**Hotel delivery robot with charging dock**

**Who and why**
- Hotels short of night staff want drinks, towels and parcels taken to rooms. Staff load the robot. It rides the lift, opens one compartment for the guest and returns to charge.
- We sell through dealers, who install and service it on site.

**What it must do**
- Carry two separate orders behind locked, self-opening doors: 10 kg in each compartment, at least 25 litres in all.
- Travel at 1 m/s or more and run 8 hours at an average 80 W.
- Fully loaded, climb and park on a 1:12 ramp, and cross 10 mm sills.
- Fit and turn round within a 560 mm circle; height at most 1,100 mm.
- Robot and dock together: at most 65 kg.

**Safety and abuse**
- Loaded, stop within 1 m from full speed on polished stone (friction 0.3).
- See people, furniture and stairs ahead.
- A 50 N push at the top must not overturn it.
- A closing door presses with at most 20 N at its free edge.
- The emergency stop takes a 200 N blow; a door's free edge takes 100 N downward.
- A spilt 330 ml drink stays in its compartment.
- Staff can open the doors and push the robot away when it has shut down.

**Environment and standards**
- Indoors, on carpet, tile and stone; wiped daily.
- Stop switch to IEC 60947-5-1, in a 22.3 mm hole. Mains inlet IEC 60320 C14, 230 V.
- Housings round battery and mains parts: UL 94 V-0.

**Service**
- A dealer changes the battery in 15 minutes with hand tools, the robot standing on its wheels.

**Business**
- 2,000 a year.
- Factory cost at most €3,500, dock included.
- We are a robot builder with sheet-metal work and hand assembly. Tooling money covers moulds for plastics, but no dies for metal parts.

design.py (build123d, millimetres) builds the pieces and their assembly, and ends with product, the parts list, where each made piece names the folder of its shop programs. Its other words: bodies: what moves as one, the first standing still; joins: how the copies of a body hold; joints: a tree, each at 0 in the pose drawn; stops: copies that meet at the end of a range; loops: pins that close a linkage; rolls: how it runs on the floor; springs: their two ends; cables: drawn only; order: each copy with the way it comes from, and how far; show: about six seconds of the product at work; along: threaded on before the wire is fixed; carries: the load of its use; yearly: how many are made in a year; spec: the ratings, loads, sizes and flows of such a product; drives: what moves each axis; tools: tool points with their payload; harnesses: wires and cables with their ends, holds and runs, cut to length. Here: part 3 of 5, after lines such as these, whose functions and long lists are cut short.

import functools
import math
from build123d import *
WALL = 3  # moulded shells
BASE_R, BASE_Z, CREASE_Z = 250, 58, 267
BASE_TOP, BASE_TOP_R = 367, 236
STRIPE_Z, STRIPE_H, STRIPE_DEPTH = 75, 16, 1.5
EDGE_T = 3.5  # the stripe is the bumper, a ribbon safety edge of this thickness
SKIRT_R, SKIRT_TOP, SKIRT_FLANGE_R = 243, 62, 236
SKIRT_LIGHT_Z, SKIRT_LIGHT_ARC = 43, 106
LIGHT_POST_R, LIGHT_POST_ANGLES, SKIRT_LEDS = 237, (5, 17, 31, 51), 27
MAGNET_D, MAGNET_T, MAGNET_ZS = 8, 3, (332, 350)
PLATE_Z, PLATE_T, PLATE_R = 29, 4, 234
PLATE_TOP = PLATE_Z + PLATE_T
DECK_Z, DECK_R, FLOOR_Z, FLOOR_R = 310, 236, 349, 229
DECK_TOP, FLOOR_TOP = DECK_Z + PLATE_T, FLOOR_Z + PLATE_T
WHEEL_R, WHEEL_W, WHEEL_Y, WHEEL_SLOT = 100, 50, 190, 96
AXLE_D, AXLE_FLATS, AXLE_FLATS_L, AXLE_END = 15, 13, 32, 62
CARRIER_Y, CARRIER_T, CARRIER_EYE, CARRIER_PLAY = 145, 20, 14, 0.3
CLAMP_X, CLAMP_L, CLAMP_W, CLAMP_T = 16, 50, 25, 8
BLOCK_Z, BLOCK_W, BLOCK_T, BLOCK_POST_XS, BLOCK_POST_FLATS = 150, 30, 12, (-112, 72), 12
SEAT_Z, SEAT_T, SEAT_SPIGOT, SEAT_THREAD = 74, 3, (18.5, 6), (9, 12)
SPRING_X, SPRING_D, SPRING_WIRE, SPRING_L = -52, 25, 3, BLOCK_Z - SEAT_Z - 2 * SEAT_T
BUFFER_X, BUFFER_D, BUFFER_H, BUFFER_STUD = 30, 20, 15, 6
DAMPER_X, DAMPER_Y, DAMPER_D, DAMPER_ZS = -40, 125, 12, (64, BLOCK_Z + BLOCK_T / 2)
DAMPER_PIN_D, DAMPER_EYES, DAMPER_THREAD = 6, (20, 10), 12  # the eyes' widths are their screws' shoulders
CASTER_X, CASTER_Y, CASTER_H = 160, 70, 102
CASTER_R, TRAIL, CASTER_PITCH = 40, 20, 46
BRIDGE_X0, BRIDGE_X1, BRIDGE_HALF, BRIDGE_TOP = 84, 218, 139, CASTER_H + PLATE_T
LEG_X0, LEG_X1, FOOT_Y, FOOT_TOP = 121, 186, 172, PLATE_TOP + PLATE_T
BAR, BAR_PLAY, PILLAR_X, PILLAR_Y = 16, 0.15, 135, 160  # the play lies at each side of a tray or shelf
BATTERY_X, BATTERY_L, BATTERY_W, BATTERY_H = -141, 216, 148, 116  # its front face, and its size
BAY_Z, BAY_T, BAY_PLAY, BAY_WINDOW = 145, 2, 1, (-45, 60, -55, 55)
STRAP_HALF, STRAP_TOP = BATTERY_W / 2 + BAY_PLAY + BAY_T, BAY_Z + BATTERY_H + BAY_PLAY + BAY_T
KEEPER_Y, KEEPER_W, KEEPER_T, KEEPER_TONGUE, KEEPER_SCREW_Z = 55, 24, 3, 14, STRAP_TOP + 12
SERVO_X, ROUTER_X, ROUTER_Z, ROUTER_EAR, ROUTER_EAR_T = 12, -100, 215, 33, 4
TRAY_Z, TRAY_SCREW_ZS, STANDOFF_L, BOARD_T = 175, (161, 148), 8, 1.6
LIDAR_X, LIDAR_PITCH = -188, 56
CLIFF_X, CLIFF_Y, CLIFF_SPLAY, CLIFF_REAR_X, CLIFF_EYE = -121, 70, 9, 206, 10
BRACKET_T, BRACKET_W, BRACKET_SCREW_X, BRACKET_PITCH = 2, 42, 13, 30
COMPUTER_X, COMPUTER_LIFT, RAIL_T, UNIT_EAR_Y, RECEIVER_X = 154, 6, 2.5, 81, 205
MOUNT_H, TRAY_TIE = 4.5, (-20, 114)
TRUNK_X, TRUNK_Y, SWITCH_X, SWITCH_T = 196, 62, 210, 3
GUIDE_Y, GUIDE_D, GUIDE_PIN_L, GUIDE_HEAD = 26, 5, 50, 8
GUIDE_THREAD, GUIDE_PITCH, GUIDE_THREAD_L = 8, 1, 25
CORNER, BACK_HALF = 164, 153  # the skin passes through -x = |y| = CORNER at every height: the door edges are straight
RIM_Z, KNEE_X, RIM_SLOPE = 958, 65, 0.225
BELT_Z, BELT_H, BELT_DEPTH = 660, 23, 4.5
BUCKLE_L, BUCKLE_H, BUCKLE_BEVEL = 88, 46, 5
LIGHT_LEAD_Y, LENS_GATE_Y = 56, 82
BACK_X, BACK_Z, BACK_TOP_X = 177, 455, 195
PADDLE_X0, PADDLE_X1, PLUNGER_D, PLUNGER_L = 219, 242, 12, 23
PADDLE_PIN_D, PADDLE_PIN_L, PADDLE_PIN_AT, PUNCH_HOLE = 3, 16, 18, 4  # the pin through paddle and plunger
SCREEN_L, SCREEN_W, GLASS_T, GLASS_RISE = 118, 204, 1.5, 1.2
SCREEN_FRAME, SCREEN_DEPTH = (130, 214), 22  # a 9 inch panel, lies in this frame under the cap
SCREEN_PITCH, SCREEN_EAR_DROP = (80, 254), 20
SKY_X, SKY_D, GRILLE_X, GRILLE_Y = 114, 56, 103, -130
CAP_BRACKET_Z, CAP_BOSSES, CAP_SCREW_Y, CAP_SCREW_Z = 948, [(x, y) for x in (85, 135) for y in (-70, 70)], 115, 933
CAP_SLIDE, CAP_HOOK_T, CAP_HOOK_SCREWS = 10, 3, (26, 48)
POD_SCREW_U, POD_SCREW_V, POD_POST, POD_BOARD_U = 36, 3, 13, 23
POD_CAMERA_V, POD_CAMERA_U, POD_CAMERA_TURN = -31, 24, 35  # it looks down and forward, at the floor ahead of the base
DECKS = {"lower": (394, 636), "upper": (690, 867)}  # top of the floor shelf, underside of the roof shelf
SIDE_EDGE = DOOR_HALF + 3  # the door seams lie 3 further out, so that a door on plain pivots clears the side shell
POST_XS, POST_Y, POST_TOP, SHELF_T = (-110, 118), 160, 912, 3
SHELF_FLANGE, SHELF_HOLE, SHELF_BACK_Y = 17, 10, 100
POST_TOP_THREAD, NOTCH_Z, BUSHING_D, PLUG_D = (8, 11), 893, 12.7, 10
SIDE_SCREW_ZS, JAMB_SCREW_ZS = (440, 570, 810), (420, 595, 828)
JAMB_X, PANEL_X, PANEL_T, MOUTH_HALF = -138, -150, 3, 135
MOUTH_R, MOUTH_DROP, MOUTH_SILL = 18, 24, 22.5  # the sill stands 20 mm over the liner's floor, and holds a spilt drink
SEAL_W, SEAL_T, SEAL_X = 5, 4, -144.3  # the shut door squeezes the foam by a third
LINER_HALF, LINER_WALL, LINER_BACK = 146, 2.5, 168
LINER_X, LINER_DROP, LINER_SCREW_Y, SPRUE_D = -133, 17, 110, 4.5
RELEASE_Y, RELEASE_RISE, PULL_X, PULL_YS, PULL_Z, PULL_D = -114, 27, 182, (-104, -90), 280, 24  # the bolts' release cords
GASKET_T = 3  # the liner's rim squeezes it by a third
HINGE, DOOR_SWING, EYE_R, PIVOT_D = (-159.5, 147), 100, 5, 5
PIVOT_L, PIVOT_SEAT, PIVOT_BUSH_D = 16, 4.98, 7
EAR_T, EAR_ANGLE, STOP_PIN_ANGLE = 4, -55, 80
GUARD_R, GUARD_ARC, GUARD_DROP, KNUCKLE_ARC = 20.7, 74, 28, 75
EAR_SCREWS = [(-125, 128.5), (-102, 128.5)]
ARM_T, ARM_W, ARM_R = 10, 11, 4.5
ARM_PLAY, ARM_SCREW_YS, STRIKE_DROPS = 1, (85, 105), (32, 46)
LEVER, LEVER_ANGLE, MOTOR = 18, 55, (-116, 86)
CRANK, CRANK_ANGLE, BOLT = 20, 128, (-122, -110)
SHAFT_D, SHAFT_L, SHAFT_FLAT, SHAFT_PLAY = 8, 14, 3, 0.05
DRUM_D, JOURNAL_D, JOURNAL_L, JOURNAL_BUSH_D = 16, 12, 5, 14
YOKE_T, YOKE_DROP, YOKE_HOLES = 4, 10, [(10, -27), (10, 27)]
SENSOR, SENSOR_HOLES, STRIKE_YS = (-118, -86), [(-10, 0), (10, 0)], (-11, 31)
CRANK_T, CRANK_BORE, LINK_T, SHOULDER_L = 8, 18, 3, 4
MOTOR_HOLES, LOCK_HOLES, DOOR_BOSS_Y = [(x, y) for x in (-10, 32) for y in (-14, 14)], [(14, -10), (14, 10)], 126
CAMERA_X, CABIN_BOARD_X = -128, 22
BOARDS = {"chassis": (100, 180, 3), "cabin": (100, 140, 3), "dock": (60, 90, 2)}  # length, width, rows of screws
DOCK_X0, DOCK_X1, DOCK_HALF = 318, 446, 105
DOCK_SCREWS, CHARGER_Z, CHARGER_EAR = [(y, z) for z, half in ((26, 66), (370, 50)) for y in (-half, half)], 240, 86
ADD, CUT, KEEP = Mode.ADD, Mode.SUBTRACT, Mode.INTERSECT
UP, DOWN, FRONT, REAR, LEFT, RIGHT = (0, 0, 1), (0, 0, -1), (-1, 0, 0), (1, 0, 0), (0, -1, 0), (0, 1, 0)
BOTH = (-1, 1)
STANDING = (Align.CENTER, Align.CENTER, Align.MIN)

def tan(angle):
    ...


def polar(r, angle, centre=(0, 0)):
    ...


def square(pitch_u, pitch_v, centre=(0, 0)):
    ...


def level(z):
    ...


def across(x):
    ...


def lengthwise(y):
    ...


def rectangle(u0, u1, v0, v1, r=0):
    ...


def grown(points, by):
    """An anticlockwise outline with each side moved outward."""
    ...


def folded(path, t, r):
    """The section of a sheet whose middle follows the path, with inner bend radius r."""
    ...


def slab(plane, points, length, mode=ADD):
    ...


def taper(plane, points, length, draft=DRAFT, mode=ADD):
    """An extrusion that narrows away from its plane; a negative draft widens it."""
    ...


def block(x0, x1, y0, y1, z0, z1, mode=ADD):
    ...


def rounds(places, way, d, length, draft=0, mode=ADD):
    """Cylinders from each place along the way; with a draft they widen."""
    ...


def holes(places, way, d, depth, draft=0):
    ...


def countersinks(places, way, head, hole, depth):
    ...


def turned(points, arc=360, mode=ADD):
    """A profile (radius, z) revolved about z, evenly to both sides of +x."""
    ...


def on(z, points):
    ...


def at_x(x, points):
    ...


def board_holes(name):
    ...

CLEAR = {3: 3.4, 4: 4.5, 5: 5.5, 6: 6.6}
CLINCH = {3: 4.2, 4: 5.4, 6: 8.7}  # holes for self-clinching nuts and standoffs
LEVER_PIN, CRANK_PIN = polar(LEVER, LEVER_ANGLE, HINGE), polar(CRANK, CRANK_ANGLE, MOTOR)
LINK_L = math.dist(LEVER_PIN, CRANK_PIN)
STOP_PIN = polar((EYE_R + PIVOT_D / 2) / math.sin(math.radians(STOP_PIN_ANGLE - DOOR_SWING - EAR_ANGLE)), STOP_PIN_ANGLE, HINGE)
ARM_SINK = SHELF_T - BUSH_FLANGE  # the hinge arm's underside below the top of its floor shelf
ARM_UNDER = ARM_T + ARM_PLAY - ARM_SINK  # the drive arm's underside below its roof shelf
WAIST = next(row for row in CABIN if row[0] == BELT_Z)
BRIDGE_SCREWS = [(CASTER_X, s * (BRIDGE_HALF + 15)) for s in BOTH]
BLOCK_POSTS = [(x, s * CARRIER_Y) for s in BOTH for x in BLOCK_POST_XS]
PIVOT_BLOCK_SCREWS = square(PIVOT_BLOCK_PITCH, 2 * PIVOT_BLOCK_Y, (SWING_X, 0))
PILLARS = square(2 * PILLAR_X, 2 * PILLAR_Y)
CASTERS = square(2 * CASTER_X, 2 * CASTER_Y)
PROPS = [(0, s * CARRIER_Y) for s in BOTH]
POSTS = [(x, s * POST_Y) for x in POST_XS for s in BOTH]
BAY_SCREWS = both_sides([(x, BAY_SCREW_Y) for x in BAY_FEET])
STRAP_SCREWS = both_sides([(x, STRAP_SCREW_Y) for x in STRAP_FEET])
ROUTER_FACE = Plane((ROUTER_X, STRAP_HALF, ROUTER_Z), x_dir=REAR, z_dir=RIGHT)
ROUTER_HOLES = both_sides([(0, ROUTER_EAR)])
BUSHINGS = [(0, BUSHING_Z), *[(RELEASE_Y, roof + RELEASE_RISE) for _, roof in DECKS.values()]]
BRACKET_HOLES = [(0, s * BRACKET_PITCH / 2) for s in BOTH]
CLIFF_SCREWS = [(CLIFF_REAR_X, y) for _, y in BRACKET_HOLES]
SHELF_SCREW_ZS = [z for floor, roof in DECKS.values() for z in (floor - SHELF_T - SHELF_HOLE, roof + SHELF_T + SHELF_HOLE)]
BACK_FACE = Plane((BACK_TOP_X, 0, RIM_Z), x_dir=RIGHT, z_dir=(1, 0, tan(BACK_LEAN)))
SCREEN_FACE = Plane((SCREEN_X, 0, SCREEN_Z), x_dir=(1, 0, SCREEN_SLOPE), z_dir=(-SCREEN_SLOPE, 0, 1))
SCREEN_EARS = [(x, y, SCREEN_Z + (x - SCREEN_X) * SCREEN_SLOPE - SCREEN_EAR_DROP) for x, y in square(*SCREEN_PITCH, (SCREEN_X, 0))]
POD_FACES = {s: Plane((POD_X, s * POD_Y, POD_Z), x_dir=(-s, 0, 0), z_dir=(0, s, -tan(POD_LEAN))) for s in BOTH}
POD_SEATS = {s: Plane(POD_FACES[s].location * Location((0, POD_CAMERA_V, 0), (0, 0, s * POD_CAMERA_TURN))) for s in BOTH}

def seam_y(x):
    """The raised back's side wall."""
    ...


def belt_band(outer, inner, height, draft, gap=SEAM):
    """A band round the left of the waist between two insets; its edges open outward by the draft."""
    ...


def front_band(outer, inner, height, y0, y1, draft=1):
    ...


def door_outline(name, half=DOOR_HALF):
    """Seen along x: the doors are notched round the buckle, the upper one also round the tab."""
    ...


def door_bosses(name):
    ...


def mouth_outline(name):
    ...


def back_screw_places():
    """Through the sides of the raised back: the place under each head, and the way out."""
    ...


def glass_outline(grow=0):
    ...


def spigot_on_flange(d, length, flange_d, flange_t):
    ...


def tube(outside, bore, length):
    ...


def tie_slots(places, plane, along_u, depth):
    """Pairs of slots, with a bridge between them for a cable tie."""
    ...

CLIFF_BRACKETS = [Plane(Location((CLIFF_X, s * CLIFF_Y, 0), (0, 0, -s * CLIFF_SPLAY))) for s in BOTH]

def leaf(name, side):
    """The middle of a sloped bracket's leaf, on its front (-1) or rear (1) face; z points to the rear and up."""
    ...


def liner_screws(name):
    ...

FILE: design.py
def gasket_outlines(name):
    """Between the liner's rim and the back of the surround: a spilt drink stays in the tub, behind the sill."""
    floor, roof = DECKS[name]
    outer, inner, top = LINER_HALF + LINER_WALL + 2, LINER_HALF - 3, roof - LINER_DROP
    return rectangle(-outer, outer, floor, top + 1, 24), rectangle(-inner, inner, floor + 5, top - 4, 19)


def liner_gasket(name):
    outer, inner = gasket_outlines(name)
    slab(across(JAMB_X + WALL), outer, GASKET_T)
    slab(across(JAMB_X + WALL), inner, GASKET_T, CUT)


def make_lower_gasket():
    with BuildPart() as gasket:
        liner_gasket("lower")
    return gasket.part


def make_upper_gasket():
    with BuildPart() as gasket:
        liner_gasket("upper")
    return gasket.part


TRUNK_TIE_ZS, CAMERA_TIE_Y = (470, 600, 730, 840), 25


def make_back_plate():
    with BuildPart() as plate:
        flange = [(x, seam_y(x) - WALL - 1) for x in (BACK_X + 1, BACK_X + 45)]
        slab(level(BACK_Z + 11), folded([(x, -y) for x, y in flange[::-1]] + flange, 2, 2), 320)
        split(bisect_by=BACK_FACE.offset(-8), keep=Keep.BOTTOM)
        slab(across(BACK_X), rectangle(-138, 138, BASE_TOP + 3, CAP_SCREW_Z + 9, 5), 2)
        slab(across(BACK_X), rectangle(-85, 85, NOTCH_Z, RIM_Z, 8), 2, CUT)
        holes(at_x(BACK_X, BUSHINGS), REAR, BUSHING_D, 2)
        holes([(BACK_X, s * SHELF_BACK_Y, z) for s in BOTH for z in SHELF_SCREW_ZS] + [(BACK_X, s * CAP_SCREW_Y, CAP_SCREW_Z)
            for s in BOTH], REAR, CLEAR[4], 2)
        holes(at_x(BACK_X, liner_screws("lower") + liner_screws("upper")), REAR, 4.3, 2)
        holes([(BACK_X, 0, sum(deck) / 2) for deck in DECKS.values()], REAR, 10, 2)  # room for the stubs of the liners' sprues
        tie_slots([(s * TRUNK_Y, z) for s in BOTH for z in TRUNK_TIE_ZS], across(BACK_X), False, 2)
        tie_slots([(CAMERA_TIE_Y, z) for z in TRUNK_TIE_ZS[2:]], across(BACK_X), False, 2)
        for at, way in back_screw_places():
            holes([at], -Vector(way), CLINCH[3], 6)
    return plate.part


def make_cap_bracket():
    with BuildPart() as bracket:
        slab(lengthwise(125), folded([(70, CAP_BRACKET_Z + 1), (BACK_X - 1, CAP_BRACKET_Z + 1), (BACK_X - 1, CAP_SCREW_Z - 8)], 2, 2), 250)
        slab(level(CAP_BRACKET_Z), rectangle(70, 138, GRILLE_Y - 22, -100), 2)
        holes(on(CAP_BRACKET_Z, CAP_BOSSES), UP, 4.3, 2)
        holes(on(CAP_BRACKET_Z, cap_unit_screws()), UP, CLINCH[3], 2)
        holes(on(CAP_BRACKET_Z, [(SKY_X, 0)]), UP, 22, 2)
        holes([(BACK_X, s * CAP_SCREW_Y, CAP_SCREW_Z) for s in BOTH], FRONT, CLINCH[4], 2)
    return bracket.part


def make_cap_hook():
    """Its keyhole slides under the head of a shoulder screw on a front post, and holds the front of the cap down."""
    with BuildPart() as hook:
        slab(Plane.XY, rectangle(-10, CAP_HOOK_SCREWS[1] + 7, -11, 11, 4), CAP_HOOK_T)
        oblong((-1, 0), (CAP_SLIDE, 0), 3, CAP_HOOK_T, CUT)
        holes([(CAP_SLIDE, 0, 0)], UP, 11, CAP_HOOK_T)
        holes([(x, 0, 0) for x in CAP_HOOK_SCREWS], UP, CLEAR[4], CAP_HOOK_T)
    return hook.part


def cap_unit_screws():
    return [(SKY_X, s * 22) for s in BOTH] + [(GRILLE_X + s * 27, GRILLE_Y) for s in BOTH]


def arm_screws(name):
    floor, roof = DECKS[name]
    return [(y, z + ARM_T / 2) for z in (floor - ARM_SINK, roof - ARM_UNDER) for y in ARM_SCREW_YS]


def strike_screws(name):
    return [(BOLT[1], DECKS[name][1] - drop) for drop in STRIKE_DROPS]


def door_panel(name):
    """Along the mouth its edge is curled about the hinge's axis: the gap to the seal's land stays under 7 mm, and the foam lies in it."""
    floor, roof = DECKS[name]
    slab(across(PANEL_X), grown(door_outline(name, HINGE[1] - 1), -0.5), PANEL_T)
    middle = PANEL_X + PANEL_T / 2
    reach = (middle - HINGE[0]) * tan(KNUCKLE_ARC / 2)
    corner = (middle, HINGE[1] + reach)
    knuckle = folded([(middle, MOUTH_HALF), corner, polar(reach, 90 + KNUCKLE_ARC, corner)], PANEL_T, PANEL_X - HINGE[0])
    low = floor + ARM_T  # close above the hinge arm, so that no finger fits between them
    slab(level(low), knuckle, roof - low - MOUTH_DROP + SEAL_W)
    for z0, z1 in ((floor - 30, floor - 1.5), (roof - 16.5, roof + 40)):
        slab(across(PANEL_X), rectangle(117, BASE_R, z0, z1, 2), PANEL_T, CUT)
    slab(across(PANEL_X), rectangle(BOLT[1] + STRIKE_YS[0] - 2, BOLT[1] + STRIKE_YS[1] + 2, roof - 9, roof - 3.5, 1), PANEL_T, CUT)
    countersinks(at_x(PANEL_X + PANEL_T, arm_screws(name)), FRONT, 9, CLEAR[4], PANEL_T)
    holes(at_x(PANEL_X, door_bosses(name) + strike_screws(name)), REAR, 5, PANEL_T)


def make_lower_door_panel():
    with BuildPart() as panel:
        door_panel("lower")
    return panel.part


def make_upper_door_panel():
    with BuildPart() as panel:
        door_panel("upper")
    return panel.part


def round_end(centre, r, start, end):
    """Two corners that take an outline round a centre, from one outward direction to another."""
    quarter = (end - start) / 4
    return [(*polar(r / math.cos(math.radians(quarter)), angle, centre), r) for angle in (start + quarter, end - quarter)]


def make_hinge_ear():
    """Its slanted edge is what the stop pin of the open door meets."""
    with BuildPart() as ear:
        stop_side, free_side, end = EAR_ANGLE + 90, 200, EAR_SCREWS[1][0] + 8
        outer, inner = polar(16, EAR_ANGLE, polar(EYE_R, stop_side, HINGE)), polar(27, free_side + 90, polar(EYE_R, free_side, HINGE))
        slab(Plane.XY, [(end, outer[1], 3), (*outer, 3), *round_end(HINGE, EYE_R, stop_side, free_side), (*inner, 8), (end, inner[1], 3)],
             EAR_T)
        holes([(*HINGE, 0)], UP, PIVOT_BUSH_D, EAR_T)
        holes(on(0, EAR_SCREWS), UP, 4, EAR_T)
    return ear.part


def oblong(a, b, r, t, mode=ADD):
    with BuildSketch() as bar:
        SlotCenterPoint(((a[0] + b[0]) / 2, (a[1] + b[1]) / 2), b, 2 * r)
    extrude(bar.sketch, t, dir=UP, mode=mode)


def hinge_arm(*levers):
    """A bar on the front of the door's panel, with seats for the pivot pin and the stop pin, which are pressed in flush on the bench."""
    end = ARM_SCREW_YS[0] - 7
    slab(Plane.XY, [(PANEL_X - ARM_W, end, 2), (PANEL_X, end, 2), (PANEL_X, HINGE[1] + 8), STOP_PIN, (PANEL_X - ARM_W, HINGE[1])], ARM_T)
    for pin in (STOP_PIN, *levers):
        oblong(HINGE, pin, ARM_R, ARM_T)
    countersinks(on(0, [HINGE, STOP_PIN]), UP, PIVOT_D + 1, PIVOT_SEAT, ARM_T)
    holes([(PANEL_X, y, ARM_T / 2) for y in ARM_SCREW_YS], FRONT, 4, ARM_W)


def make_drive_arm():
    with BuildPart() as arm:
        hinge_arm(LEVER_PIN)
        holes([(*LEVER_PIN, 0)], UP, 4, ARM_T)
    return arm.part


def make_hinge_arm():
    with BuildPart() as arm:
        hinge_arm()
    return arm.part


def make_strike():
    """The bolt drops through its tongue, which the door sensor sees beside the bolt."""
    with BuildPart() as strike:
        tip = BOLT[0] + 9
        path = [(PANEL_X - 1, -STRIKE_DROPS[1] - 9), (PANEL_X - 1, -5), (tip, -5)]
        slab(lengthwise(STRIKE_YS[1]), folded(path, 2, 2), STRIKE_YS[1] - STRIKE_YS[0])
        fillet(strike.edges().filter_by(Axis.Z).group_by(Axis.X)[-1], 3)
        slab(Plane.XY, rectangle(BOLT[0] - 4, BOLT[0] + 3.5, -5, 5, 1), -8, CUT)
        holes([(PANEL_X, 0, -drop) for drop in STRIKE_DROPS], FRONT, CLINCH[4], 2)
    return strike.part


def make_clutch_drum():
    """The tolerance ring grips its rim. Its journal runs in the yoke, level with the link, and its D bore floats on the motor's shaft."""
    with BuildPart() as drum:
        spigot_on_flange(JOURNAL_D, JOURNAL_L, DRUM_D, CRANK_T)
        with BuildPart(mode=CUT):
            rounds([(0, 0, -CRANK_T)], UP, SHAFT_D + 2 * SHAFT_PLAY, CRANK_T + JOURNAL_L)
            block(-SHAFT_FLAT - SHAFT_PLAY, -SHAFT_D, -SHAFT_D, SHAFT_D, -CRANK_T, JOURNAL_L, CUT)
    return drum.part


def make_crank_yoke():
    """It hangs under the roof shelf on two spacers, and takes the link's pull off the gearmotor."""
    with BuildPart() as yoke:
        Cylinder(JOURNAL_BUSH_D / 2 + 4, YOKE_T, align=STANDING)
        for end in YOKE_HOLES:
            oblong((0, 0), end, 7, YOKE_T)
        holes([(0, 0, 0)], UP, JOURNAL_BUSH_D, YOKE_T)
        countersinks(on(0, YOKE_HOLES), UP, 9, CLEAR[4], YOKE_T)
    return yoke.part


def make_crank():
    """It is pressed over a tolerance ring, with nothing to adjust. When a hand forces the door the ring slips at 2.5 to 4.5 N m,
    well over the motor's limit of 1.6 and under the 7 that its gears bear."""
    with BuildPart() as crank:
        Cylinder(CRANK_BORE / 2 + 3, CRANK_T, align=STANDING)
        oblong((0, 0), (CRANK, 0), ARM_R, CRANK_T)
        countersinks([(0, 0, 0)], UP, CRANK_BORE + 1, CRANK_BORE, CRANK_T)
        holes([(CRANK, 0, 0)], UP, 4, CRANK_T)
    return crank.part


def make_link():
    with BuildPart() as link:
        oblong((0, 0), (LINK_L, 0), ARM_R + 0.5, LINK_T)
        holes([(0, 0, 0), (LINK_L, 0, 0)], UP, PIVOT_D, LINK_T)
    return link.part


def guard_outline():
    """A cove about the hinge: the door's edge runs close along it, and pushes a finger out instead of shearing it."""
    root, tip = polar(GUARD_R, 0, HINGE), polar(GUARD_R, GUARD_ARC, HINGE)
    corner = polar(GUARD_R / math.cos(math.radians(GUARD_ARC / 2)), GUARD_ARC / 2, HINGE)
    return [(JAMB_X, root[1]), (JAMB_X, SIDE_EDGE), (tip[0], SIDE_EDGE), tip, (*corner, GUARD_R), root]


def guard_holes(name):
    floor, roof = DECKS[name]
    return [(HINGE[0], POST_Y, z) for z in JAMB_SCREW_ZS if floor < z < roof]


def finger_guard(name):
    floor, roof = DECKS[name]
    slab(level(floor), guard_outline(), roof - floor - GUARD_DROP)
    holes(guard_holes(name), REAR, PLUG_D, JAMB_X - HINGE[0])  # for the surround's screws


def make_lower_finger_guard():
    with BuildPart() as guard:
        finger_guard("lower")
    return guard.part


def make_upper_finger_guard():
    with BuildPart() as guard:
        finger_guard("upper")
    return guard.part


def door_seal(name):
    slab(across(SEAL_X), grown(mouth_outline(name), SEAL_W), -SEAL_T)
    slab(across(SEAL_X), mouth_outline(name), -SEAL_T, CUT)


def make_lower_seal():
    with BuildPart() as seal:
        door_seal("lower")
    return seal.part


def make_upper_seal():
    with BuildPart() as seal:
        door_seal("upper")
    return seal.part

# ---------------------------------------------------------------- boards

# The connectors of each board: kind, what plugs in, x, y, turn, and the nets from pin 1 on
HEADERS = {
    "chassis": {"J1": ("XT60", "battery", -39, -62, 0, "GND VBAT"), "J2": ("XT30", "drives", 38, -60, 180, "GND VDRIVE"),
                "J3": ("VH4", "charge", 28, -82, 0, "CHARGE SOCKET GND GND"),
                "J4": ("VH8", "switches", -2, -14, 0, "VKEY +24V +24V SAFE ENABLE ENABLE_LOW VPUSH FREE"),
                "J5": ("XH5", "computer", 30, 82, 0, "+12V GND CANH CANL GND"),
                "J6": ("XH7", "cabin", 42, -16, 90, "VCABIN GND CANH CANL VDOOR GND -"),
                "J7": ("XH2", "router", -43, 14, 90, "+12V GND"),
                "J8": ("XH6", "lidar and servo", -26, 82, 0, "+12V GND CANH CANL GND ENABLE"),
                "J9": ("PH4", "front floor", -43, 60, 90, "VLED SKIRT EDGE_F GND"),
                "J10": ("PH3", "dock receiver", 43, 46, 90, "+5V GND BEACON"),
                "J11": ("PH7", "rear floor", 43, 65, 90, "VLED SKIRT EDGE_B GND +5V GND CLIFF_B"),
                "J12": ("PH6", "front cliff", 43, 22, 90, "+5V GND CLIFF_L +5V GND CLIFF_R"),
                "J13": ("PH5", "battery data", -45, -44, 90, "CANH CANL RESERVE - -"),
                "J14": ("XH3", "left brake", -43, -22, 90, "VBRAKE BRAKES -"),
                "J15": ("XH4", "right brake", -43, 36, 90, "VBRAKE BRAKES - -")},
    "cabin": {"J1": ("XH7", "chassis", 42, -46, 90, "+24V GND CANH CANL VDOOR GND -"), "J2": ("XH2", "screen", 42, -16, 90, "+12V GND"),
              "J3": ("PH6", "lower motor", 2, 63, 0, "M1A M1B +3V3 GND HALL1A HALL1B"),
              "J4": ("PH7", "upper motor", -27, 63, 0, "M2A M2B +3V3 GND HALL2A HALL2B -"),
              "J5": ("PH8", "lower lock", 2, -63, 0, "VLOCK LOCK1 BOLT1 GND VLOCK GND SHUT1 -"),
              "J6": ("PH9", "upper lock", -30, -63, 0, "VLOCK LOCK2 BOLT2 GND VLOCK GND SHUT2 - -"),
              "J7": ("PH2", "left pod", -13.5, -63, 0, "VLED PODS"), "J8": ("PH3", "right pod", -43, 48, 90, "VLED PODS -"),
              "J9": ("XH5", "left belt", 25, -63, 0, "VLED BELT VLED BELT -"),
              "J10": ("XH6", "right belt", 27, 63, 0, "VLED BELT VLED BELT - -")},
    "dock": {"J1": ("VH2", "charger", -19, -27, 90, "+29V GND"), "J2": ("VH3", "pins", -19, 26, 90, "RETURN - DOCK")},
}


def bare_board(name):
    length, width, _ = BOARDS[name]
    slab(Plane.XY, rectangle(-length / 2, length / 2, -width / 2, width / 2), BOARD_T)
    holes(on(0, board_holes(name)), UP, 3.2, BOARD_T)


def make_chassis_board():
    with BuildPart() as board:
        bare_board("chassis")
    return board.part


def make_cabin_board():
    with BuildPart() as board:
        bare_board("cabin")
    return board.part


def make_dock_board():
    with BuildPart() as board:
        bare_board("dock")
    return board.part


POD_BOARD, POD_BOARD_HOLES = (58, 36), [(s * POD_BOARD_U, -10) for s in BOTH]


def make_pod_board():
    with BuildPart() as board:
        Box(*POD_BOARD, BOARD_T, align=STANDING)
        holes(on(0, POD_BOARD_HOLES), UP, 3.2, BOARD_T)
    return board.part


# ---------------------------------------------------------------- bought units

def make_hub_stator():
    """Axle, spider, wound stack, encoder housing and brake; +z points into the robot, +x up."""
    with BuildPart() as stator:
        a = AXLE_D / 2
        turned([(0, -22), (a, -22), (a, -13), (10, -13), (10, -2), (42, -2), (42, -15), (58, -15), (58, -12), (64, -12), (64, 12), (58, 12),
                (58, 15), (42, 15),
                (42, 2), (26, 2), (26, 10), (10, 10), (10, 13), (a, 13), (a, AXLE_END), (0, AXLE_END)])
        turned([(10, -2), (10, -12), (23, -12), (23, -17.7), (41, -17.7), (41, -2)])  # its springs press the lining on the outer cover
        for s in BOTH:
            block(s * AXLE_FLATS / 2, s * AXLE_D, -a, a, AXLE_END - AXLE_FLATS_L, AXLE_END, CUT)
        slab(across(-6), rectangle(-10, 10, AXLE_END - 1, AXLE_END + 11, 5), 22)  # moulded elbow for the motor's and the brake's leads
    return stator.part


def make_hub_rotor():
    """Rim with its magnet ring, and the two covers with their bearing seats."""
    with BuildPart() as rotor:
        turned([(0, -25), (24, -25), (30, -22), (76, -22), (76, 22), (30, 22), (24, 25), (8, 25), (8, 23), (14, 23), (14, 22), (16, 22),
                (16, 13), (20, 13), (22, 18),
                (70, 18), (70, 13), (64.6, 13), (64.6, -13), (70, -13), (70, -18), (22, -18), (20, -13), (16, -13), (16, -22), (14, -22),
                (14, -23), (0, -23)])
    return rotor.part


def make_hub_tyre():
    with BuildPart() as tyre:
        grooves = [p for z in (-10, 0, 10) for p in ((WHEEL_R, z - 1.5), (WHEEL_R - 2, z - 1), (WHEEL_R - 2, z + 1), (WHEEL_R, z + 1.5))]
        turned([(76, -22), (82, -WHEEL_W / 2), (WHEEL_R, -WHEEL_W / 2, 9), *grooves, (WHEEL_R, WHEEL_W / 2, 9), (82, WHEEL_W / 2),
                (76, 22)])
    return tyre.part


def flanged_bush(bore, outside, length, flange_d, flange_t):
    with BuildPart() as bush:
        turned([(bore / 2, -length), (outside / 2, -length), (outside / 2, 0), (flange_d / 2, 0), (flange_d / 2, flange_t),
                (bore / 2, flange_t)])
    return bush.part


def make_caster_plate():
    with BuildPart() as plate:
        slab(level(CASTER_H), rectangle(-30, 30, -30, 30, 6), -3)
        holes(on(CASTER_H, square(CASTER_PITCH, CASTER_PITCH)), DOWN, CLEAR[6], 3)
        turned([(r, CASTER_H - drop) for r, drop in ((0, 19), (9, 19), (9, 16), (5, 16), (5, 10), (21, 10), (21, 3), (0, 3))])
    return plate.part


def make_caster_fork():
    with BuildPart() as fork:
        crown = CASTER_H - 10
        rounds([(0, 0, crown)], DOWN, 44, 5.9)
        for y in (-13, 16):
            slab(lengthwise(y), [(-14, crown - 5), (TRAIL - 9, CASTER_R - 8, 6), (TRAIL + 9, CASTER_R - 8, 6), (14, crown - 5)], 3)
        rounds([(TRAIL, -17, CASTER_R)], RIGHT, 8, 34)
        holes([(0, 0, crown)], DOWN, 10.1, 10)
    return fork.part


def make_caster_wheel():
    with BuildPart() as wheel:
        half = [(4.05, 12.9), (9, 12.9), (11, 7), (CASTER_R - 10, 7), (CASTER_R - 8, 12), (CASTER_R, 12, 5)]
        turned([(r, -z, *edge) for r, z, *edge in half] + half[::-1])
    return wheel.part


def make_buffer():
    with BuildPart() as buffer:
        turned([(0, -BUFFER_STUD), (3, -BUFFER_STUD), (3, 0), (BUFFER_D / 2, 0), (BUFFER_D / 2, BUFFER_H, 2), (0, BUFFER_H)])
    return buffer.part


DAMPER_L = DAMPER_ZS[1] - DAMPER_ZS[0]


def damper_eye(z, width):
    rounds([(0, 0.05 - width / 2, z)], RIGHT, 11, width - 0.1)
    holes([(0, -width / 2, z)], RIGHT, DAMPER_PIN_D, width)


def make_damper_body():
    """z = 0 is its upper eye."""
    with BuildPart() as body:
        r = DAMPER_D / 2
        turned([(0, -4), (3, -4), (3, -8), (r, -8), (r, -66), (2.03, -66), (2.03, -60), (r - 1, -60), (r - 1, -32), (0, -32)])
        damper_eye(0, DAMPER_EYES[1])
    return body.part


def make_damper_rod():
    with BuildPart() as rod:
        r = DAMPER_D / 2 - 1.03
        turned([(0, -43), (r, -43), (r, -49), (2, -49), (2, 4 - DAMPER_L), (0, 4 - DAMPER_L)])
        damper_eye(-DAMPER_L, DAMPER_EYES[0])
    return rod.part


def make_damper_pin(shoulder):
    return shoulder_screw(DAMPER_PIN_D - 0.05, shoulder, 5, 9.5, 10, 4.5)


def make_cross_pin(d, length):
    with BuildPart() as pin:
        Cylinder(d / 2 + 0.02, length, align=STANDING)
        chamfer(pin.edges().filter_by(GeomType.CIRCLE), 0.1 * d)
        holes([(0, 0, 0)], UP, 0.6 * d, length)
        block(0, d, -0.15, 0.15, 0, length, CUT)
    return pin.part


def eared_case(length, width, height, ear_x, ear_y, hole, ear_t=2):
    """A case on z = 0 with a screw ear at each side."""
    slab(Plane.XY, rectangle(-length / 2, length / 2, -width / 2, width / 2, 2), height)
    slab(Plane.XY, rectangle(ear_x - 5, ear_x + 5, -ear_y - 4.5, ear_y + 4.5, 3), ear_t)
    holes([(ear_x, s * ear_y, 0) for s in BOTH], UP, CLEAR[hole], ear_t)


def make_battery():
    """Eight prismatic cells of 21 x 100 x 140 behind their protection board; x = 0 is the front face, with the handle and both sockets."""
    with BuildPart() as battery:
        slab(across(0), rectangle(-BATTERY_W / 2, BATTERY_W / 2, 0, BATTERY_H, 3), BATTERY_L)
        chamfer(battery.faces().sort_by(Axis.X)[-1].edges(), 1.5)
        slab(level(20), folded([(1, -38), (-26, -38), (-26, 38), (1, 38)], 4, 6), 14)
        sockets("Battery")
    return battery.part


def make_computer():
    with BuildPart() as computer:
        slab(level(COMPUTER_LIFT), rectangle(-50, 50, -75, 75, 2), 48)
        for x in range(-42, 43, 7):
            block(x - 2, x + 2, -75, 75, COMPUTER_LIFT + 40, COMPUTER_LIFT + 48, CUT)
        for s in BOTH:
            rail = [(s * 71, COMPUTER_LIFT), (s * 71, RAIL_T / 2), (s * (UNIT_EAR_Y + 4.5), RAIL_T / 2)]
            slab(across(-40), folded(rail, RAIL_T, 1), 80)
            holes([(0, s * UNIT_EAR_Y, 0)], UP, CLEAR[4], RAIL_T)
        sockets("Computer")
    return computer.part


def make_servo_driver():
    with BuildPart() as driver:
        eared_case(97, 150, 31, 0, UNIT_EAR_Y, 4)
        sockets("Servo driver")
    return driver.part


def make_router():
    with BuildPart() as router:
        eared_case(84, 54, 22, 0, ROUTER_EAR, 3, ROUTER_EAR_T)
        rounds([(-42, y, 16) for y in (-18, 0, 18)], FRONT, 9, 50, -1.5)  # aerials: 4G, Wi-Fi, lift radio
        sockets("Router")
    return router.part


def make_lidar():
    """z = 0 is the deck's underside."""
    with BuildPart() as lidar:
        slab(Plane.XY, rectangle(-34, 34, -34, 34, 5), -46)
        turned([(0, 0), (30, 0), (30, 10), (29, 35, 3), (0, 35)])
        holes(on(0, square(LIDAR_PITCH, LIDAR_PITCH)), DOWN, 4, 9)
        sockets("Lidar")
    return lidar.part


def make_cliff_sensor():
    """It looks along -z."""
    with BuildPart() as sensor:
        eared_case(12, 20, 9, 0, BRACKET_PITCH / 2, 3)
        holes([(0, 0, 0)], UP, CLIFF_EYE - 2, 0.5)
        sockets("Cliff sensor")
    return sensor.part


def make_dock_receiver():
    with BuildPart() as receiver:
        eared_case(18, 42, 14, 0, 26, 3)
        rounds([(9, y, 7) for y in (-12, 0, 12)], REAR, 6, 4)
        sockets("Dock receiver")
    return receiver.part


def make_stop_switch():
    """A short one-piece body with both contacts inside it; z = 0 is the panel's face."""
    with BuildPart() as switch:
        turned([(0, -19), (11, -19), (11, 0), (14.5, 0), (14.5, 6), (6.05, 6), (6.05, -3), (8.05, -3), (8.05, -10), (0, -10)])
    return switch.part


def make_stop_plunger():
    with BuildPart() as plunger:
        r = PLUNGER_D / 2
        turned([(0, -5), (8, -5), (8, -3), (r, -3), (r, PLUNGER_L - 0.5), (r - 0.5, PLUNGER_L), (0, PLUNGER_L)])
        holes([(-r, 0, PADDLE_PIN_AT)], REAR, PADDLE_PIN_D, PLUNGER_D)
    return plunger.part


def make_guide_bush():
    with BuildPart() as bush:
        with BuildSketch():
            RegularPolygon(5, 6, major_radius=False)
        extrude(amount=GUIDE_HEAD)
        rounds([(0, 0, 0)], DOWN, GUIDE_THREAD, GUIDE_THREAD_L)
        countersinks([(0, 0, GUIDE_HEAD)], DOWN, GUIDE_D + 1, GUIDE_D + 0.08, GUIDE_HEAD + GUIDE_THREAD_L)
    return bush.part


def panel_part(head_d, head_h, thread_d, depth, nose_d, nose_h):
    """A round fitting with its flange on z = 0 and its thread behind; a negative nose is a hollow."""
    with BuildPart() as fitting:
        turned([(0, -depth), (thread_d / 2, -depth), (thread_d / 2, 0), (head_d / 2, 0), (head_d / 2, head_h), (nose_d / 2, head_h),
                (nose_d / 2, head_h + nose_h), (0, head_h + nose_h)])
    return fitting.part


def make_nut(d, flats, height):
    with BuildPart() as nut:
        with BuildSketch():
            RegularPolygon(flats / 2, 6, major_radius=False)
            Circle(d / 2, mode=CUT)
        extrude(amount=height)
    return nut.part


def strip_sockets(unit):
    for _, at, out, row in SOCKETS[unit].values():
        slab(Plane(at, x_dir=row, z_dir=out), rectangle(-4, 4, -3.3, 3.3), -7.5)
    sockets(unit)


def make_safety_edge():
    with BuildPart() as edge:
        r, half = BASE_R - STRIPE_DEPTH, STRIPE_H / 2 - 0.1
        turned([(r, STRIPE_Z - half, 1), (r + EDGE_T, STRIPE_Z - half, 2), (r + EDGE_T, STRIPE_Z + half, 2), (r, STRIPE_Z + half, 1)], 179.8)
        strip_sockets("Safety edge")
    return edge.part


def make_skirt_light():
    """Its back sticks to the skirt's posts, and its LEDs face the wall."""
    with BuildPart() as strip:
        r, low, high = LIGHT_POST_R, SKIRT_LIGHT_Z - 5, SKIRT_LIGHT_Z + 5
        turned([(r - 0.08, low), (r + 1, low), (r + 1, high), (r - 0.17, high)], SKIRT_LIGHT_ARC)
        with Locations((0, 0, SKIRT_LIGHT_Z)), PolarLocations(r + 1, SKIRT_LEDS, 1 - SKIRT_LIGHT_ARC / 2, SKIRT_LIGHT_ARC - 2, endpoint=True):
            Box(1.6, 3.5, 2.8)
        strip_sockets("Skirt light")
    return strip.part


def make_side_light():
    with BuildPart() as strip:
        add(belt_band(BELT_DEPTH - 2, BELT_DEPTH, 12, 0, 3))
        strip_sockets("Side light")
    return strip.part


def make_front_light():
    with BuildPart() as strip:
        add(front_band(BELT_DEPTH - 2, BELT_DEPTH, 12, -CORNER + 3, -BUCKLE_L / 2 - 4, 0))
        strip_sockets("Front light")
    return strip.part


def make_door_motor():
    """Worm gearbox, motor can and encoder; the shaft leaves the face z = 0."""
    with BuildPart() as motor:
        bore = SHAFT_D / 2 + 0.03
        slab(Plane.XY, rectangle(-17, 41, -20, 20, 3), 28)
        rounds([(41, 0, 14)], REAR, 24.4, 31)
        rounds([(72, 0, 14)], REAR, 22, 9)
        turned([(0, 0), (bore, 0), (bore, 7), (6, 7), (6, 17), (0, 17)], mode=CUT)
        holes(on(0, MOTOR_HOLES), UP, 4, 7)
        sockets("Door motor")
    return motor.part


def make_motor_shaft():
    with BuildPart() as shaft:
        r, tip = SHAFT_D / 2 - 0.01, SHELF_T - SHAFT_L
        turned([(0, tip), (r, tip), (r, SHELF_T + 7.05), (5.9, SHELF_T + 7.05), (5.9, SHELF_T + 16.95), (0, SHELF_T + 16.95)])
        block(-SHAFT_FLAT, -SHAFT_D, -r, r, tip, 0, CUT)
    return shaft.part


BOLT_LIFT, BOLT_TOP, COIL_H = 7, 16, 28


def make_lock_coil():
    """The release cord runs from the bolt's plunger out through the eyelet on top."""
    with BuildPart() as coil:
        slab(Plane.XY, rectangle(-10, 19, -14, 14, 2), COIL_H)
        turned([(1.5, COIL_H), (8, COIL_H), (8, COIL_H + 4, 2), (1.5, COIL_H + 4, 3.5)])
        holes([(0, 0, 0)], UP, 3, COIL_H)
        block(-3.05, 3.05, -3.05, 3.05, 0, 12, CUT)
        holes([(0, 0, 12)], UP, 9.1, 4 + BOLT_LIFT)
        holes(on(0, LOCK_HOLES), UP, 3, 6)
        sockets("Lock coil")
    return coil.part


def make_lock_bolt():
    """The strike of a door that is pushed shut lifts it by its bevel."""
    with BuildPart() as bolt:
        slab(lengthwise(3), [(-3, 12), (-3, -6.5), (2.5, -11.5), (3, -11.5), (3, 12)], 6)
        rounds([(0, 0, BOLT_TOP)], DOWN, 9, 4)
    return bolt.part


def make_pull_ring():
    with BuildPart() as ring:
        Torus(PULL_D / 2, 1.5)
    return ring.part


def make_door_sensor():
    """z = 0 is the top of the shelf; its nose ends 2 mm over the strike."""
    with BuildPart() as sensor:
        slab(Plane.XY, rectangle(-14, 14, -6, 6, 2), 16)
        rounds([(0, 0, 0)], DOWN, 8, SHELF_T + 2)
        holes(on(0, SENSOR_HOLES), UP, 3, 6)
        sockets("Door sensor")
    return sensor.part


def make_belt_camera():
    """z = 0 is its back; it looks along -z."""
    with BuildPart() as camera:
        slab(Plane.XY, rectangle(-9, 9, -22, 22, 7), -14)
        holes([(0, y, -14) for y in (-13, 0, 13)], UP, 8, 1)
        holes(on(0, BRACKET_HOLES), DOWN, 3, 6)
        sockets("Belt camera")
    return camera.part


def make_pod_camera():
    """z = 0 is the side shell; it looks along -y."""
    with BuildPart() as camera:
        slab(Plane.XY, rectangle(-32, 32, -11, 11, 6), 30)
        holes([(u, -11, 22) for u in (-20, 0, 20)], RIGHT, 9, 1)
        holes([(s * POD_CAMERA_U, 0, 0) for s in BOTH], UP, 3, 7)
        sockets("Pod camera")
    return camera.part


def make_sky_camera():
    with BuildPart() as camera:
        eared_case(32, 32, 14, 0, 22, 3)
        rounds([(0, 0, 14)], UP, 15, 16)
        sockets("Sky camera")
    return camera.part


def make_speaker():
    with BuildPart() as speaker:
        eared_case(36, 44, 18, 0, 27, 3)
        holes([(0, 0, 18)], DOWN, 30, 4, -60)
    return speaker.part


def make_touchscreen():
    """z = 0 is the top of the cap's housing, which the glass stands out of. Its frame lies under it on sealing tape, and hangs on four ears."""
    with BuildPart() as screen:
        step, (length, width) = WALL + 0.02, SCREEN_FRAME
        slab(level(-step), glass_outline(), step + GLASS_RISE)
        slab(level(-step), rectangle(-length / 2, length / 2, -width / 2, width / 2, 2), step - SCREEN_DEPTH)
        for at in SCREEN_EARS:
            ear = Plane(SCREEN_FACE.location.inverse() * Location(at, (0, 0, math.copysign(90, at[1]))))
            slab(ear, rectangle((width - SCREEN_PITCH[1]) / 2 - 4, 4.5, -5, 5, 2), -2)
            holes([ear.origin], -ear.z_dir, CLEAR[3], 2)
        sockets("Touchscreen")
    return screen.part


def make_charger():
    with BuildPart() as charger:
        eared_case(90, 158, 44, 0, CHARGER_EAR, 4)
        sockets("Charger")
    return charger.part


def make_mains_inlet():
    with BuildPart() as inlet:
        slab(Plane.XY, rectangle(-24, 24, -28, 28, 5), 2)
        slab(Plane.XY, rectangle(-13.7, 13.7, -23.7, 23.7, 2), -22)
        block(-12.1, 12.1, -19.1, -2.9, -14, 2, CUT)
        block(-9, 9, 8, 20, 2, 5)
        holes([(s * 20, 0, 0) for s in BOTH], UP, CLEAR[3], 2)
    return inlet.part


def make_mains_plug():
    with BuildPart() as plug:
        block(-12, 12, -19, -3, -14, 2)
        taper(level(2), rectangle(-14, 14, -21, -1, 4), 16, 5)
        rounds([(10, -11, 10)], REAR, 12, 20, -4)
    return plug.part


def make_foot(height):
    with BuildPart() as foot:
        rounds([(0, 0, 0)], DOWN, 16, height, -15)
    return foot.part


def make_ring(outside, bore, length):
    with BuildPart() as ring:
        tube(outside, bore, length)
    return ring.part


def make_clinch_nut(d):
    with BuildPart() as nut:
        body, height = {3: (6.3, 1.5), 4: (7.9, 2), 6: (11, 4)}[d]
        turned([(d / 2, -0.9), (CLINCH[d] / 2, -0.9), (CLINCH[d] / 2, 0), (body / 2, 0), (body / 2, height), (d / 2, height)])
    return nut.part


def make_dowel(d, length):
    with BuildPart() as dowel:
        Cylinder(d / 2, length, align=STANDING)
        chamfer(dowel.edges().filter_by(GeomType.CIRCLE), d / 10)
    return dowel.part


def make_hole_plug():
    with BuildPart() as plug:
        r = PLUG_D / 2
        turned([(0, 0), (r - 1.2, 0), (r - 1.2, -3.1), (r + 0.05, -3.1), (r + 0.05, 0), (r + 1.5, 0), (r + 1, 0.8), (0, 0.8)])
    return plug.part


def make_cable_bushing():
    with BuildPart() as bushing:
        r = BUSHING_D / 2 - 0.05
        turned([(5, -8), (r - 0.3, -8), (r + 0.5, -2.6), (r + 0.5, -2.05), (r, -2.05), (r, 0), (r + 1, 0), (r + 1, 1.6), (5, 1.6, 1)])
        for half_x, half_y in ((0.5, 8), (8, 0.5)):
            block(-half_x, half_x, -half_y, half_y, -8, 0, CUT)
    return bushing.part


def make_edge_trim():
    with BuildPart() as trim:
        slab(lengthwise(76), rectangle(-1.2, 3.2, -5, 1.5, 1), 152)
        block(0, 2, -80, 80, -6, 0, CUT)
    return trim.part


def make_magnet():
    with BuildPart() as magnet:
        Cylinder(MAGNET_D / 2, MAGNET_T, align=STANDING)
    return magnet.part


def make_tie_mount():
    with BuildPart() as mount:
        slab(Plane.XY, rectangle(-6, 6, -6, 6, 1.5), 1)
        block(-5, 5, -2, 2, 0, MOUNT_H)
        block(-3, 3, -2, 2, 1, MOUNT_H - 1.2, CUT)
    return mount.part


def make_grommet(hole, head, lip):
    """Head and lip: how far each reaches beyond the hole, above and below the deck."""
    with BuildPart() as grommet:
        bore, r, top = hole / 2 - 2.5, hole / 2, PLATE_T + 1.5
        turned([(bore, -1.5), (r + lip, -1.5), (r + lip, 0), (r, 0), (r, PLATE_T), (r + head, PLATE_T), (r + head, top), (bore, top)])
    return grommet.part


def shoulder_screw(shoulder_d, shoulder_l, thread, thread_l, head_d, head_h):
    """z = 0 is the face that the shoulder seats on."""
    with BuildPart() as screw:
        top = shoulder_l + head_h
        turned([(0, -thread_l), (thread / 2, -thread_l), (thread / 2, 0), (shoulder_d / 2, 0), (shoulder_d / 2, shoulder_l),
                (head_d / 2, shoulder_l), (head_d / 2, top), (0, top)])
        with BuildSketch(level(top)):
            RegularPolygon(thread / 3, 6, major_radius=False)
        extrude(amount=-0.7 * head_h, mode=CUT)
    return screw.part


HEADS = {"ISO7380": {3: (5.7, 1.65), 4: (7.6, 2.2), 6: (10.5, 3.3)}, "ISO4762": {6: (10, 6)},
         "ISO10642": {3: (6.72, 1.86), 4: (8.96, 2.48)},
         "TAPPING": {2.9: (5.5, 2.4), 3.5: (6.6, 2.9), 4.2: (8, 3.4)}}


@functools.cache
def make_screw(spec):
    standard, size = spec.split()
    d, length = map(float, size.lstrip("M").split("x"))
    across_head, high = HEADS[standard][d]
    r = across_head / 2
    head = {"ISO7380": [(d / 2, 0), (r, 0), (r, 0.15 * high), (0.8 * r, 0.65 * high), (0.45 * r, high)],
            "ISO4762": [(d / 2, 0), (r, 0), (r, high)],
            "ISO10642": [(d / 2, -high), (r, 0)], "TAPPING": [(d / 2, 0), (r, 0), (r, 0.55 * high), (0.68 * r, high)]}[standard]
    tip = [(0.1 * d, -length), (d / 2, 0.8 * d - length)] if standard == "TAPPING" else [(0.4 * d, -length), (d / 2, 0.1 * d - length)]
    with BuildPart() as screw:
        turned([(0, -length), *tip, *head, (0, head[-1][1])])
        with BuildSketch(level(head[-1][1])):
            if standard == "TAPPING":
                Rectangle(d, 0.8)
                Rectangle(0.8, d)
            else:
                RegularPolygon((5 if standard == "ISO4762" else {3: 2, 4: 2.5, 6: 4}[d]) / 2, 6, major_radius=False)
        extrude(amount=-0.6 * high, mode=CUT)
    return screw.part


# The sockets of the bought units, in each unit's own frame: kind, mouth, way out, way of the pin row
SOCKETS = {
    "Battery": {"power": ("XT60", (0, -18, 92), FRONT, UP), "data": ("JST PH 3", (0, -24, 66), FRONT, UP)},
    "Computer": {"power": ("JST VH 2", (12, 75, 28), RIGHT, REAR), "can": ("JST XH 3", (-8, 75, 28), RIGHT, REAR),
                 "lidar": ("RJ45", (-34, -75, 28), LEFT, REAR),
                 "router": ("RJ45", (-34, 75, 28), RIGHT, REAR), "head": ("USB-C", (36, 75, 28), RIGHT, REAR)},
    "Servo driver": {"power": ("XT30", (32, -24, 31), UP, REAR), "can": ("JST XH 4", (32, 24, 31), UP, REAR),
                     "left phases": ("MR30", (-24, -30, 31), UP, RIGHT), "left encoder": ("JST PH 8", (0, -52, 31), UP, RIGHT),
                     "right phases": ("MR30", (-24, 30, 31), UP, RIGHT), "right encoder": ("JST PH 8", (0, 52, 31), UP, RIGHT)},
    "Router": {"power": ("JST XH 2", (42, -1, 8), REAR, RIGHT), "lan": ("RJ45", (42, -18, 12), REAR, RIGHT)},
    "Lidar": {"power": ("JST XH 2", (34, 14, -28), REAR, RIGHT), "lan": ("RJ45", (34, -16, -28), REAR, RIGHT)},
    "Cliff sensor": {"all": ("JST GH 3", (0, 0, 9), UP, RIGHT)},
    "Safety edge": {"all": ("JST PH 2", (BASE_R - STRIPE_DEPTH - 7, 0, STRIPE_Z), FRONT, RIGHT)},
    "Dock receiver": {"all": ("JST PH 3", (0, 0, 14), UP, RIGHT)},
    "Door motor": {"all": ("JST PH 6", (81, 0, 14), REAR, RIGHT)},
    "Lock coil": {"all": ("JST PH 4", (19, 0, 14), REAR, RIGHT)},
    "Door sensor": {"all": ("JST PH 3", (14, 0, 11), REAR, RIGHT)},
    "Belt camera": {"usb": ("JST GH 5", (0, 0, 0), UP, RIGHT)},
    "Pod camera": {"usb": ("JST GH 5", (0, 2, 0), DOWN, REAR)},
    "Sky camera": {"usb": ("JST GH 5", (0, 0, 0), DOWN, RIGHT)},
    "Touchscreen": {"power": ("JST XH 2", (40, -20, -SCREEN_DEPTH), DOWN, RIGHT), "speaker": ("JST PH 2", (40, -70, -SCREEN_DEPTH), DOWN, RIGHT),
                    "sky": ("JST GH 5", (40, 6, -SCREEN_DEPTH), DOWN, RIGHT),
                    "belt": ("JST GH 5", (40, 62, -SCREEN_DEPTH), DOWN, RIGHT), "base": ("USB-C", (40, 34, -SCREEN_DEPTH), DOWN, RIGHT),
                    "left": ("JST GH 5", (0, -80, -SCREEN_DEPTH), DOWN, REAR), "right": ("JST GH 5", (0, 80, -SCREEN_DEPTH), DOWN, REAR)},
    "Skirt light": {end: ("JST PH 2", (*polar(SKIRT_R - 8, angle), SKIRT_LIGHT_Z + 4), UP, (*polar(1, angle + 90), 0))
                    for end, angle in (("start", 5 - SKIRT_LIGHT_ARC / 2), ("end", SKIRT_LIGHT_ARC / 2 - 5))},
    "Side light": {"power": ("JST PH 2", (0, BELT_DEPTH + 7 - WAIST[3], BELT_Z), RIGHT, REAR)},
    "Front light": {"power": ("JST PH 2", (BELT_DEPTH + 7 - WAIST[1], -LIGHT_LEAD_Y, BELT_Z), REAR, RIGHT)},
    "Charger": {"out": ("JST VH 2", (-25, -79, 24), LEFT, REAR), "mains": ("JST VH 5", (25, -79, 24), LEFT, REAR)},
}
MOUTHS = {"XT60": (16, 8.6, 8), "XT30": (10.6, 5.6, 6), "MR30": (12, 6, 6), "RJ45": (12, 10, 13), "USB-C": (8.8, 3.2, 6.5)}  # width, height, depth
JST = {"GH": (1.25, 4.4, 4), "PH": (2, 4.8, 4.5), "XH": (2.5, 6, 5), "VH": (3.96, 8.8, 7)}  # pitch, height, depth


def sockets(unit):
    for kind, at, out, row in SOCKETS[unit].values():
        if kind in MOUTHS:
            width, height, depth = MOUTHS[kind]
        else:
            pitch, height, depth = JST[kind.split()[1]]
            width = pitch * (int(kind.split()[2]) + 1) + 0.3
        floor = Plane(at, x_dir=row, z_dir=out).offset(-depth)
        slab(floor, rectangle(-width / 2, width / 2, -height / 2, height / 2), depth, CUT)
        slab(floor, rectangle(1.5 - width / 2, width / 2 - 1.5, -0.4, 0.4), depth - 1.5)  # the row of contacts


# ---------------------------------------------------------------- where the copies stand

def place(x=0, y=0, z=0, turn=0):
    return Location((x, y, z), (0, 0, turn))


def facing(at, way, x_dir=None):
    return Plane(at, x_dir=x_dir, z_dir=way).location


HOME, TURNED, FLIPPED = Location(), place(turn=180), Location((0, 0, 2 * BELT_Z), (180, 0, 0))
SIDES, DOORS = list(enumerate(("left", "right"), 1)), list(enumerate(DECKS, 1))
FLOORS, ROOFS = zip(*DECKS.values())
SHELVES = [(f"{kind} shelf-{k}", z, way) for k, name in DOORS for kind, z, way in zip(("Floor", "Roof"), DECKS[name], BOTH)]
CRANKS = [place(*MOTOR, z - ARM_UNDER, CRANK_ANGLE) for z in ROOFS]
DAMPERS = [place(DAMPER_X, s * DAMPER_Y, DAMPER_ZS[1]) for s in BOTH]
HUBS = [facing((0, s * WHEEL_Y, WHEEL_R), (0, -s, 0), UP) for s in BOTH]
PODS = [POD_FACES[s].location for s in BOTH]
PILLAR_PLACES = [place(x, y, FOOT_TOP, 180 * (x < 0)) for x, y in PILLARS]
POST_PLACES = [place(*p, FLOOR_TOP) for p in POSTS]
SEATS = [Plane((SPRING_X, y, z), z_dir=way) for z, way in ((SEAT_Z + SEAT_T, UP), (BLOCK_Z - SEAT_T, DOWN)) for _, y in PROPS]
CLIFF_PLACES = [place(z=FLOOR_TOP) * foot.location for foot in CLIFF_BRACKETS]
CAMERA_PLACE = place(CAMERA_X, 0, ROOFS[0] + SHELF_T)
CHASSIS_BOARD_Z, CABIN_BOARD_Z = TRAY_Z - 2 + STANDOFF_L, ROOFS[1] + STANDOFF_L
UNITS = {
    "Battery": [place(BATTERY_X, 0, BAY_Z)],
    "Computer": [place(COMPUTER_X, 0, BRIDGE_TOP)],
    "Servo driver": [place(SERVO_X, 0, PLATE_TOP)],
    "Router": [ROUTER_FACE.location],
    "Lidar": [place(LIDAR_X, 0, DECK_Z)],
    "Cliff sensor": [*[at * leaf("cliff", 1).location for at in CLIFF_PLACES], place(CLIFF_REAR_X, 0, PLATE_TOP)],
    "Safety edge": [TURNED, HOME],
    "Dock receiver": [place(RECEIVER_X, 0, TRAY_Z)],
    "Door motor": [place(*MOTOR, z + SHELF_T) for z in ROOFS],
    "Lock coil": [place(*BOLT, z + SHELF_T) for z in ROOFS],
    "Door sensor": [place(*SENSOR, z + SHELF_T) for z in ROOFS],
    "Belt camera": [CAMERA_PLACE * leaf("camera", -1).location],
    "Pod camera": [POD_SEATS[s].location for s in BOTH],
    "Sky camera": [place(SKY_X, 0, CAP_BRACKET_Z + 2)],
    "Touchscreen": [SCREEN_FACE.location],
    "Skirt light": [TURNED, HOME],
    "Side light": [HOME, FLIPPED],
    "Front light": [HOME, FLIPPED],
    "Charger": [facing((DOCK_X1 - 10, 0, CHARGER_Z), FRONT, LEFT)],
}

# Stick-on tie mounts: what each sits on, where, the way it faces, and the way its cable runs
MOUNTS = {**{name: (f"Strut-{k}", (0, BOTH[k - 1] * (CARRIER_Y - BAR / 2), z), (0, -BOTH[k - 1], 0), REAR)
             for name, k, z in (("network", 1, 285), ("floor", 2, 228), ("lidar", 2, 275))},
          **{name: ("Battery strap-1", (x, s * STRAP_HALF, z), (0, s, 0), along) for name, x, s, z, along in (
              ("left wheel", -48, -1, 158, UP), ("right wheel", -48, 1, 158, UP), ("drive", 34, -1, 162, UP), ("servo", 34, 1, 162, UP),
              ("power rear", 20, -1, 250, REAR), ("power front", -120, -1, 245, REAR), ("data rear", 20, -1, 230, REAR),
              ("data front", -120, -1, 222, REAR), ("router power", 20, 1, 216, REAR))},
          "router": ("Spring block-2", (62, CARRIER_Y - BLOCK_W / 2, BLOCK_Z + BLOCK_T / 2), LEFT, UP),
          **{f"bridge {k}": (f"Caster bridge-{k}", (s * (BRIDGE_X1 - 7), 30, BRIDGE_TOP), UP, RIGHT) for k, s in enumerate(BOTH, 1)},
          **{f"cliff {k}": ("Cabin floor-1", (*p, FLOOR_TOP), UP, REAR) for k, p in enumerate(((140, 55), (40, 0), (-45, 0)), 1)}}

# Every machine screw is bought with a thread-locking patch
SCREW_KINDS = {"Screw M6x20": "ISO7380 M6x20", "Screw M6x16": "ISO7380 M6x16", "Screw M6x12": "ISO7380 M6x12",
               "Cap screw M6x20": "ISO4762 M6x20", "Cap screw M6x25": "ISO4762 M6x25",
               "Screw M4x6": "ISO7380 M4x6", "Screw M4x8": "ISO7380 M4x8",
               "Screw M4x12": "ISO7380 M4x12", "Screw M4x16": "ISO7380 M4x16", "Screw M4x22": "ISO7380 M4x22",
               "Screw M3x6": "ISO7380 M3x6", "Screw M3x8": "ISO7380 M3x8", "Flat screw M3x8": "ISO10642 M3x8",
               "Flat screw M4x8": "ISO10642 M4x8", "Flat screw M4x20": "ISO10642 M4x20",
               "Flat screw M4x30": "ISO10642 M4x30", "Tapping screw 2.9x9.5": "TAPPING 2.9x9.5", "Tapping screw 3.5x9.5": "TAPPING 3.5x9.5",
               "Tapping screw 3.5x13": "TAPPING 3.5x13", "Tapping screw 3.5x25": "TAPPING 3.5x25", "Tapping screw 4.2x13": "TAPPING 4.2x13"}


def heads(places, way):
    return [(at, way) for at in places]


def unit_heads(at, points, z, way=1):
    """On a unit that stands askew."""
    return heads([Plane(at).from_local_coords(p) for p in on(z, points)], Plane(at).z_dir * way)


def pod_heads(side, u, v, w):
    return heads([POD_FACES[side].from_local_coords((s * u, v, w)) for s in BOTH], -POD_FACES[side].z_dir)


def post_heads(sides, face, heights):
    """On the posts' outer (1) or inner (-1) faces."""
    return [((x, s * (POST_Y + face * BAR / 2), z), (0, s * face, 0)) for s in sides for x in POST_XS for z in heights]


# Every screw, by its job: its kind, and for each the place under its head and the way the head faces
SCREWS = {
    "rear casters": ("Screw M6x12", heads([(*p, CASTER_H - 3) for c in CASTERS[2:] for p in square(CASTER_PITCH, CASTER_PITCH, c)], DOWN)),
    "front casters": ("Screw M6x12", heads([(*p, CASTER_H - 3) for c in CASTERS[:2] for p in square(CASTER_PITCH, CASTER_PITCH, c)], DOWN)),
    "bridges": ("Screw M4x8", heads([(s * x, y, PLATE_Z) for s in BOTH for x, y in BRIDGE_SCREWS], DOWN)),
    "pillars": ("Screw M6x20", heads(on(PLATE_Z, PILLARS), DOWN)),
    "pivot blocks": ("Screw M6x16", heads(on(PLATE_Z, PIVOT_BLOCK_SCREWS), DOWN)),
    "block posts": ("Screw M6x16", heads(on(PLATE_Z, BLOCK_POSTS), DOWN)),
    "axles": ("Cap screw M6x20", heads(on(WHEEL_R + AXLE_FLATS / 2 + CLAMP_T, square(2 * CLAMP_X, 2 * CARRIER_Y)), UP)),
    **{f"seat {k}": ("Screw M4x16", heads([seat.offset(SEAT_SPIGOT[1]).origin], seat.z_dir)) for k, seat in enumerate(SEATS, 1)},
    **{f"strut {k}": ("Cap screw M6x25", heads([(*p, BLOCK_Z)], DOWN)) for k, p in enumerate(PROPS, 1)},
    "spring blocks": ("Cap screw M6x25", heads(on(BLOCK_Z + BLOCK_T, BLOCK_POSTS), UP)),

    "battery plate": ("Screw M4x6", heads(on(BRIDGE_TOP + BAY_T, BAY_SCREWS), UP)),
    "strap": ("Screw M4x6", heads(on(BAY_Z + BAY_T, STRAP_SCREWS), UP)),
    "keepers": ("Screw M4x8", heads([(BATTERY_X - KEEPER_T, s * KEEPER_Y, KEEPER_SCREW_Z) for s in BOTH], FRONT)),
    "router": ("Screw M3x6", unit_heads(ROUTER_FACE.location, ROUTER_HOLES, ROUTER_EAR_T)),
    "rear cliff sensor": ("Screw M3x6", heads(on(PLATE_TOP + 2, CLIFF_SCREWS), UP)),
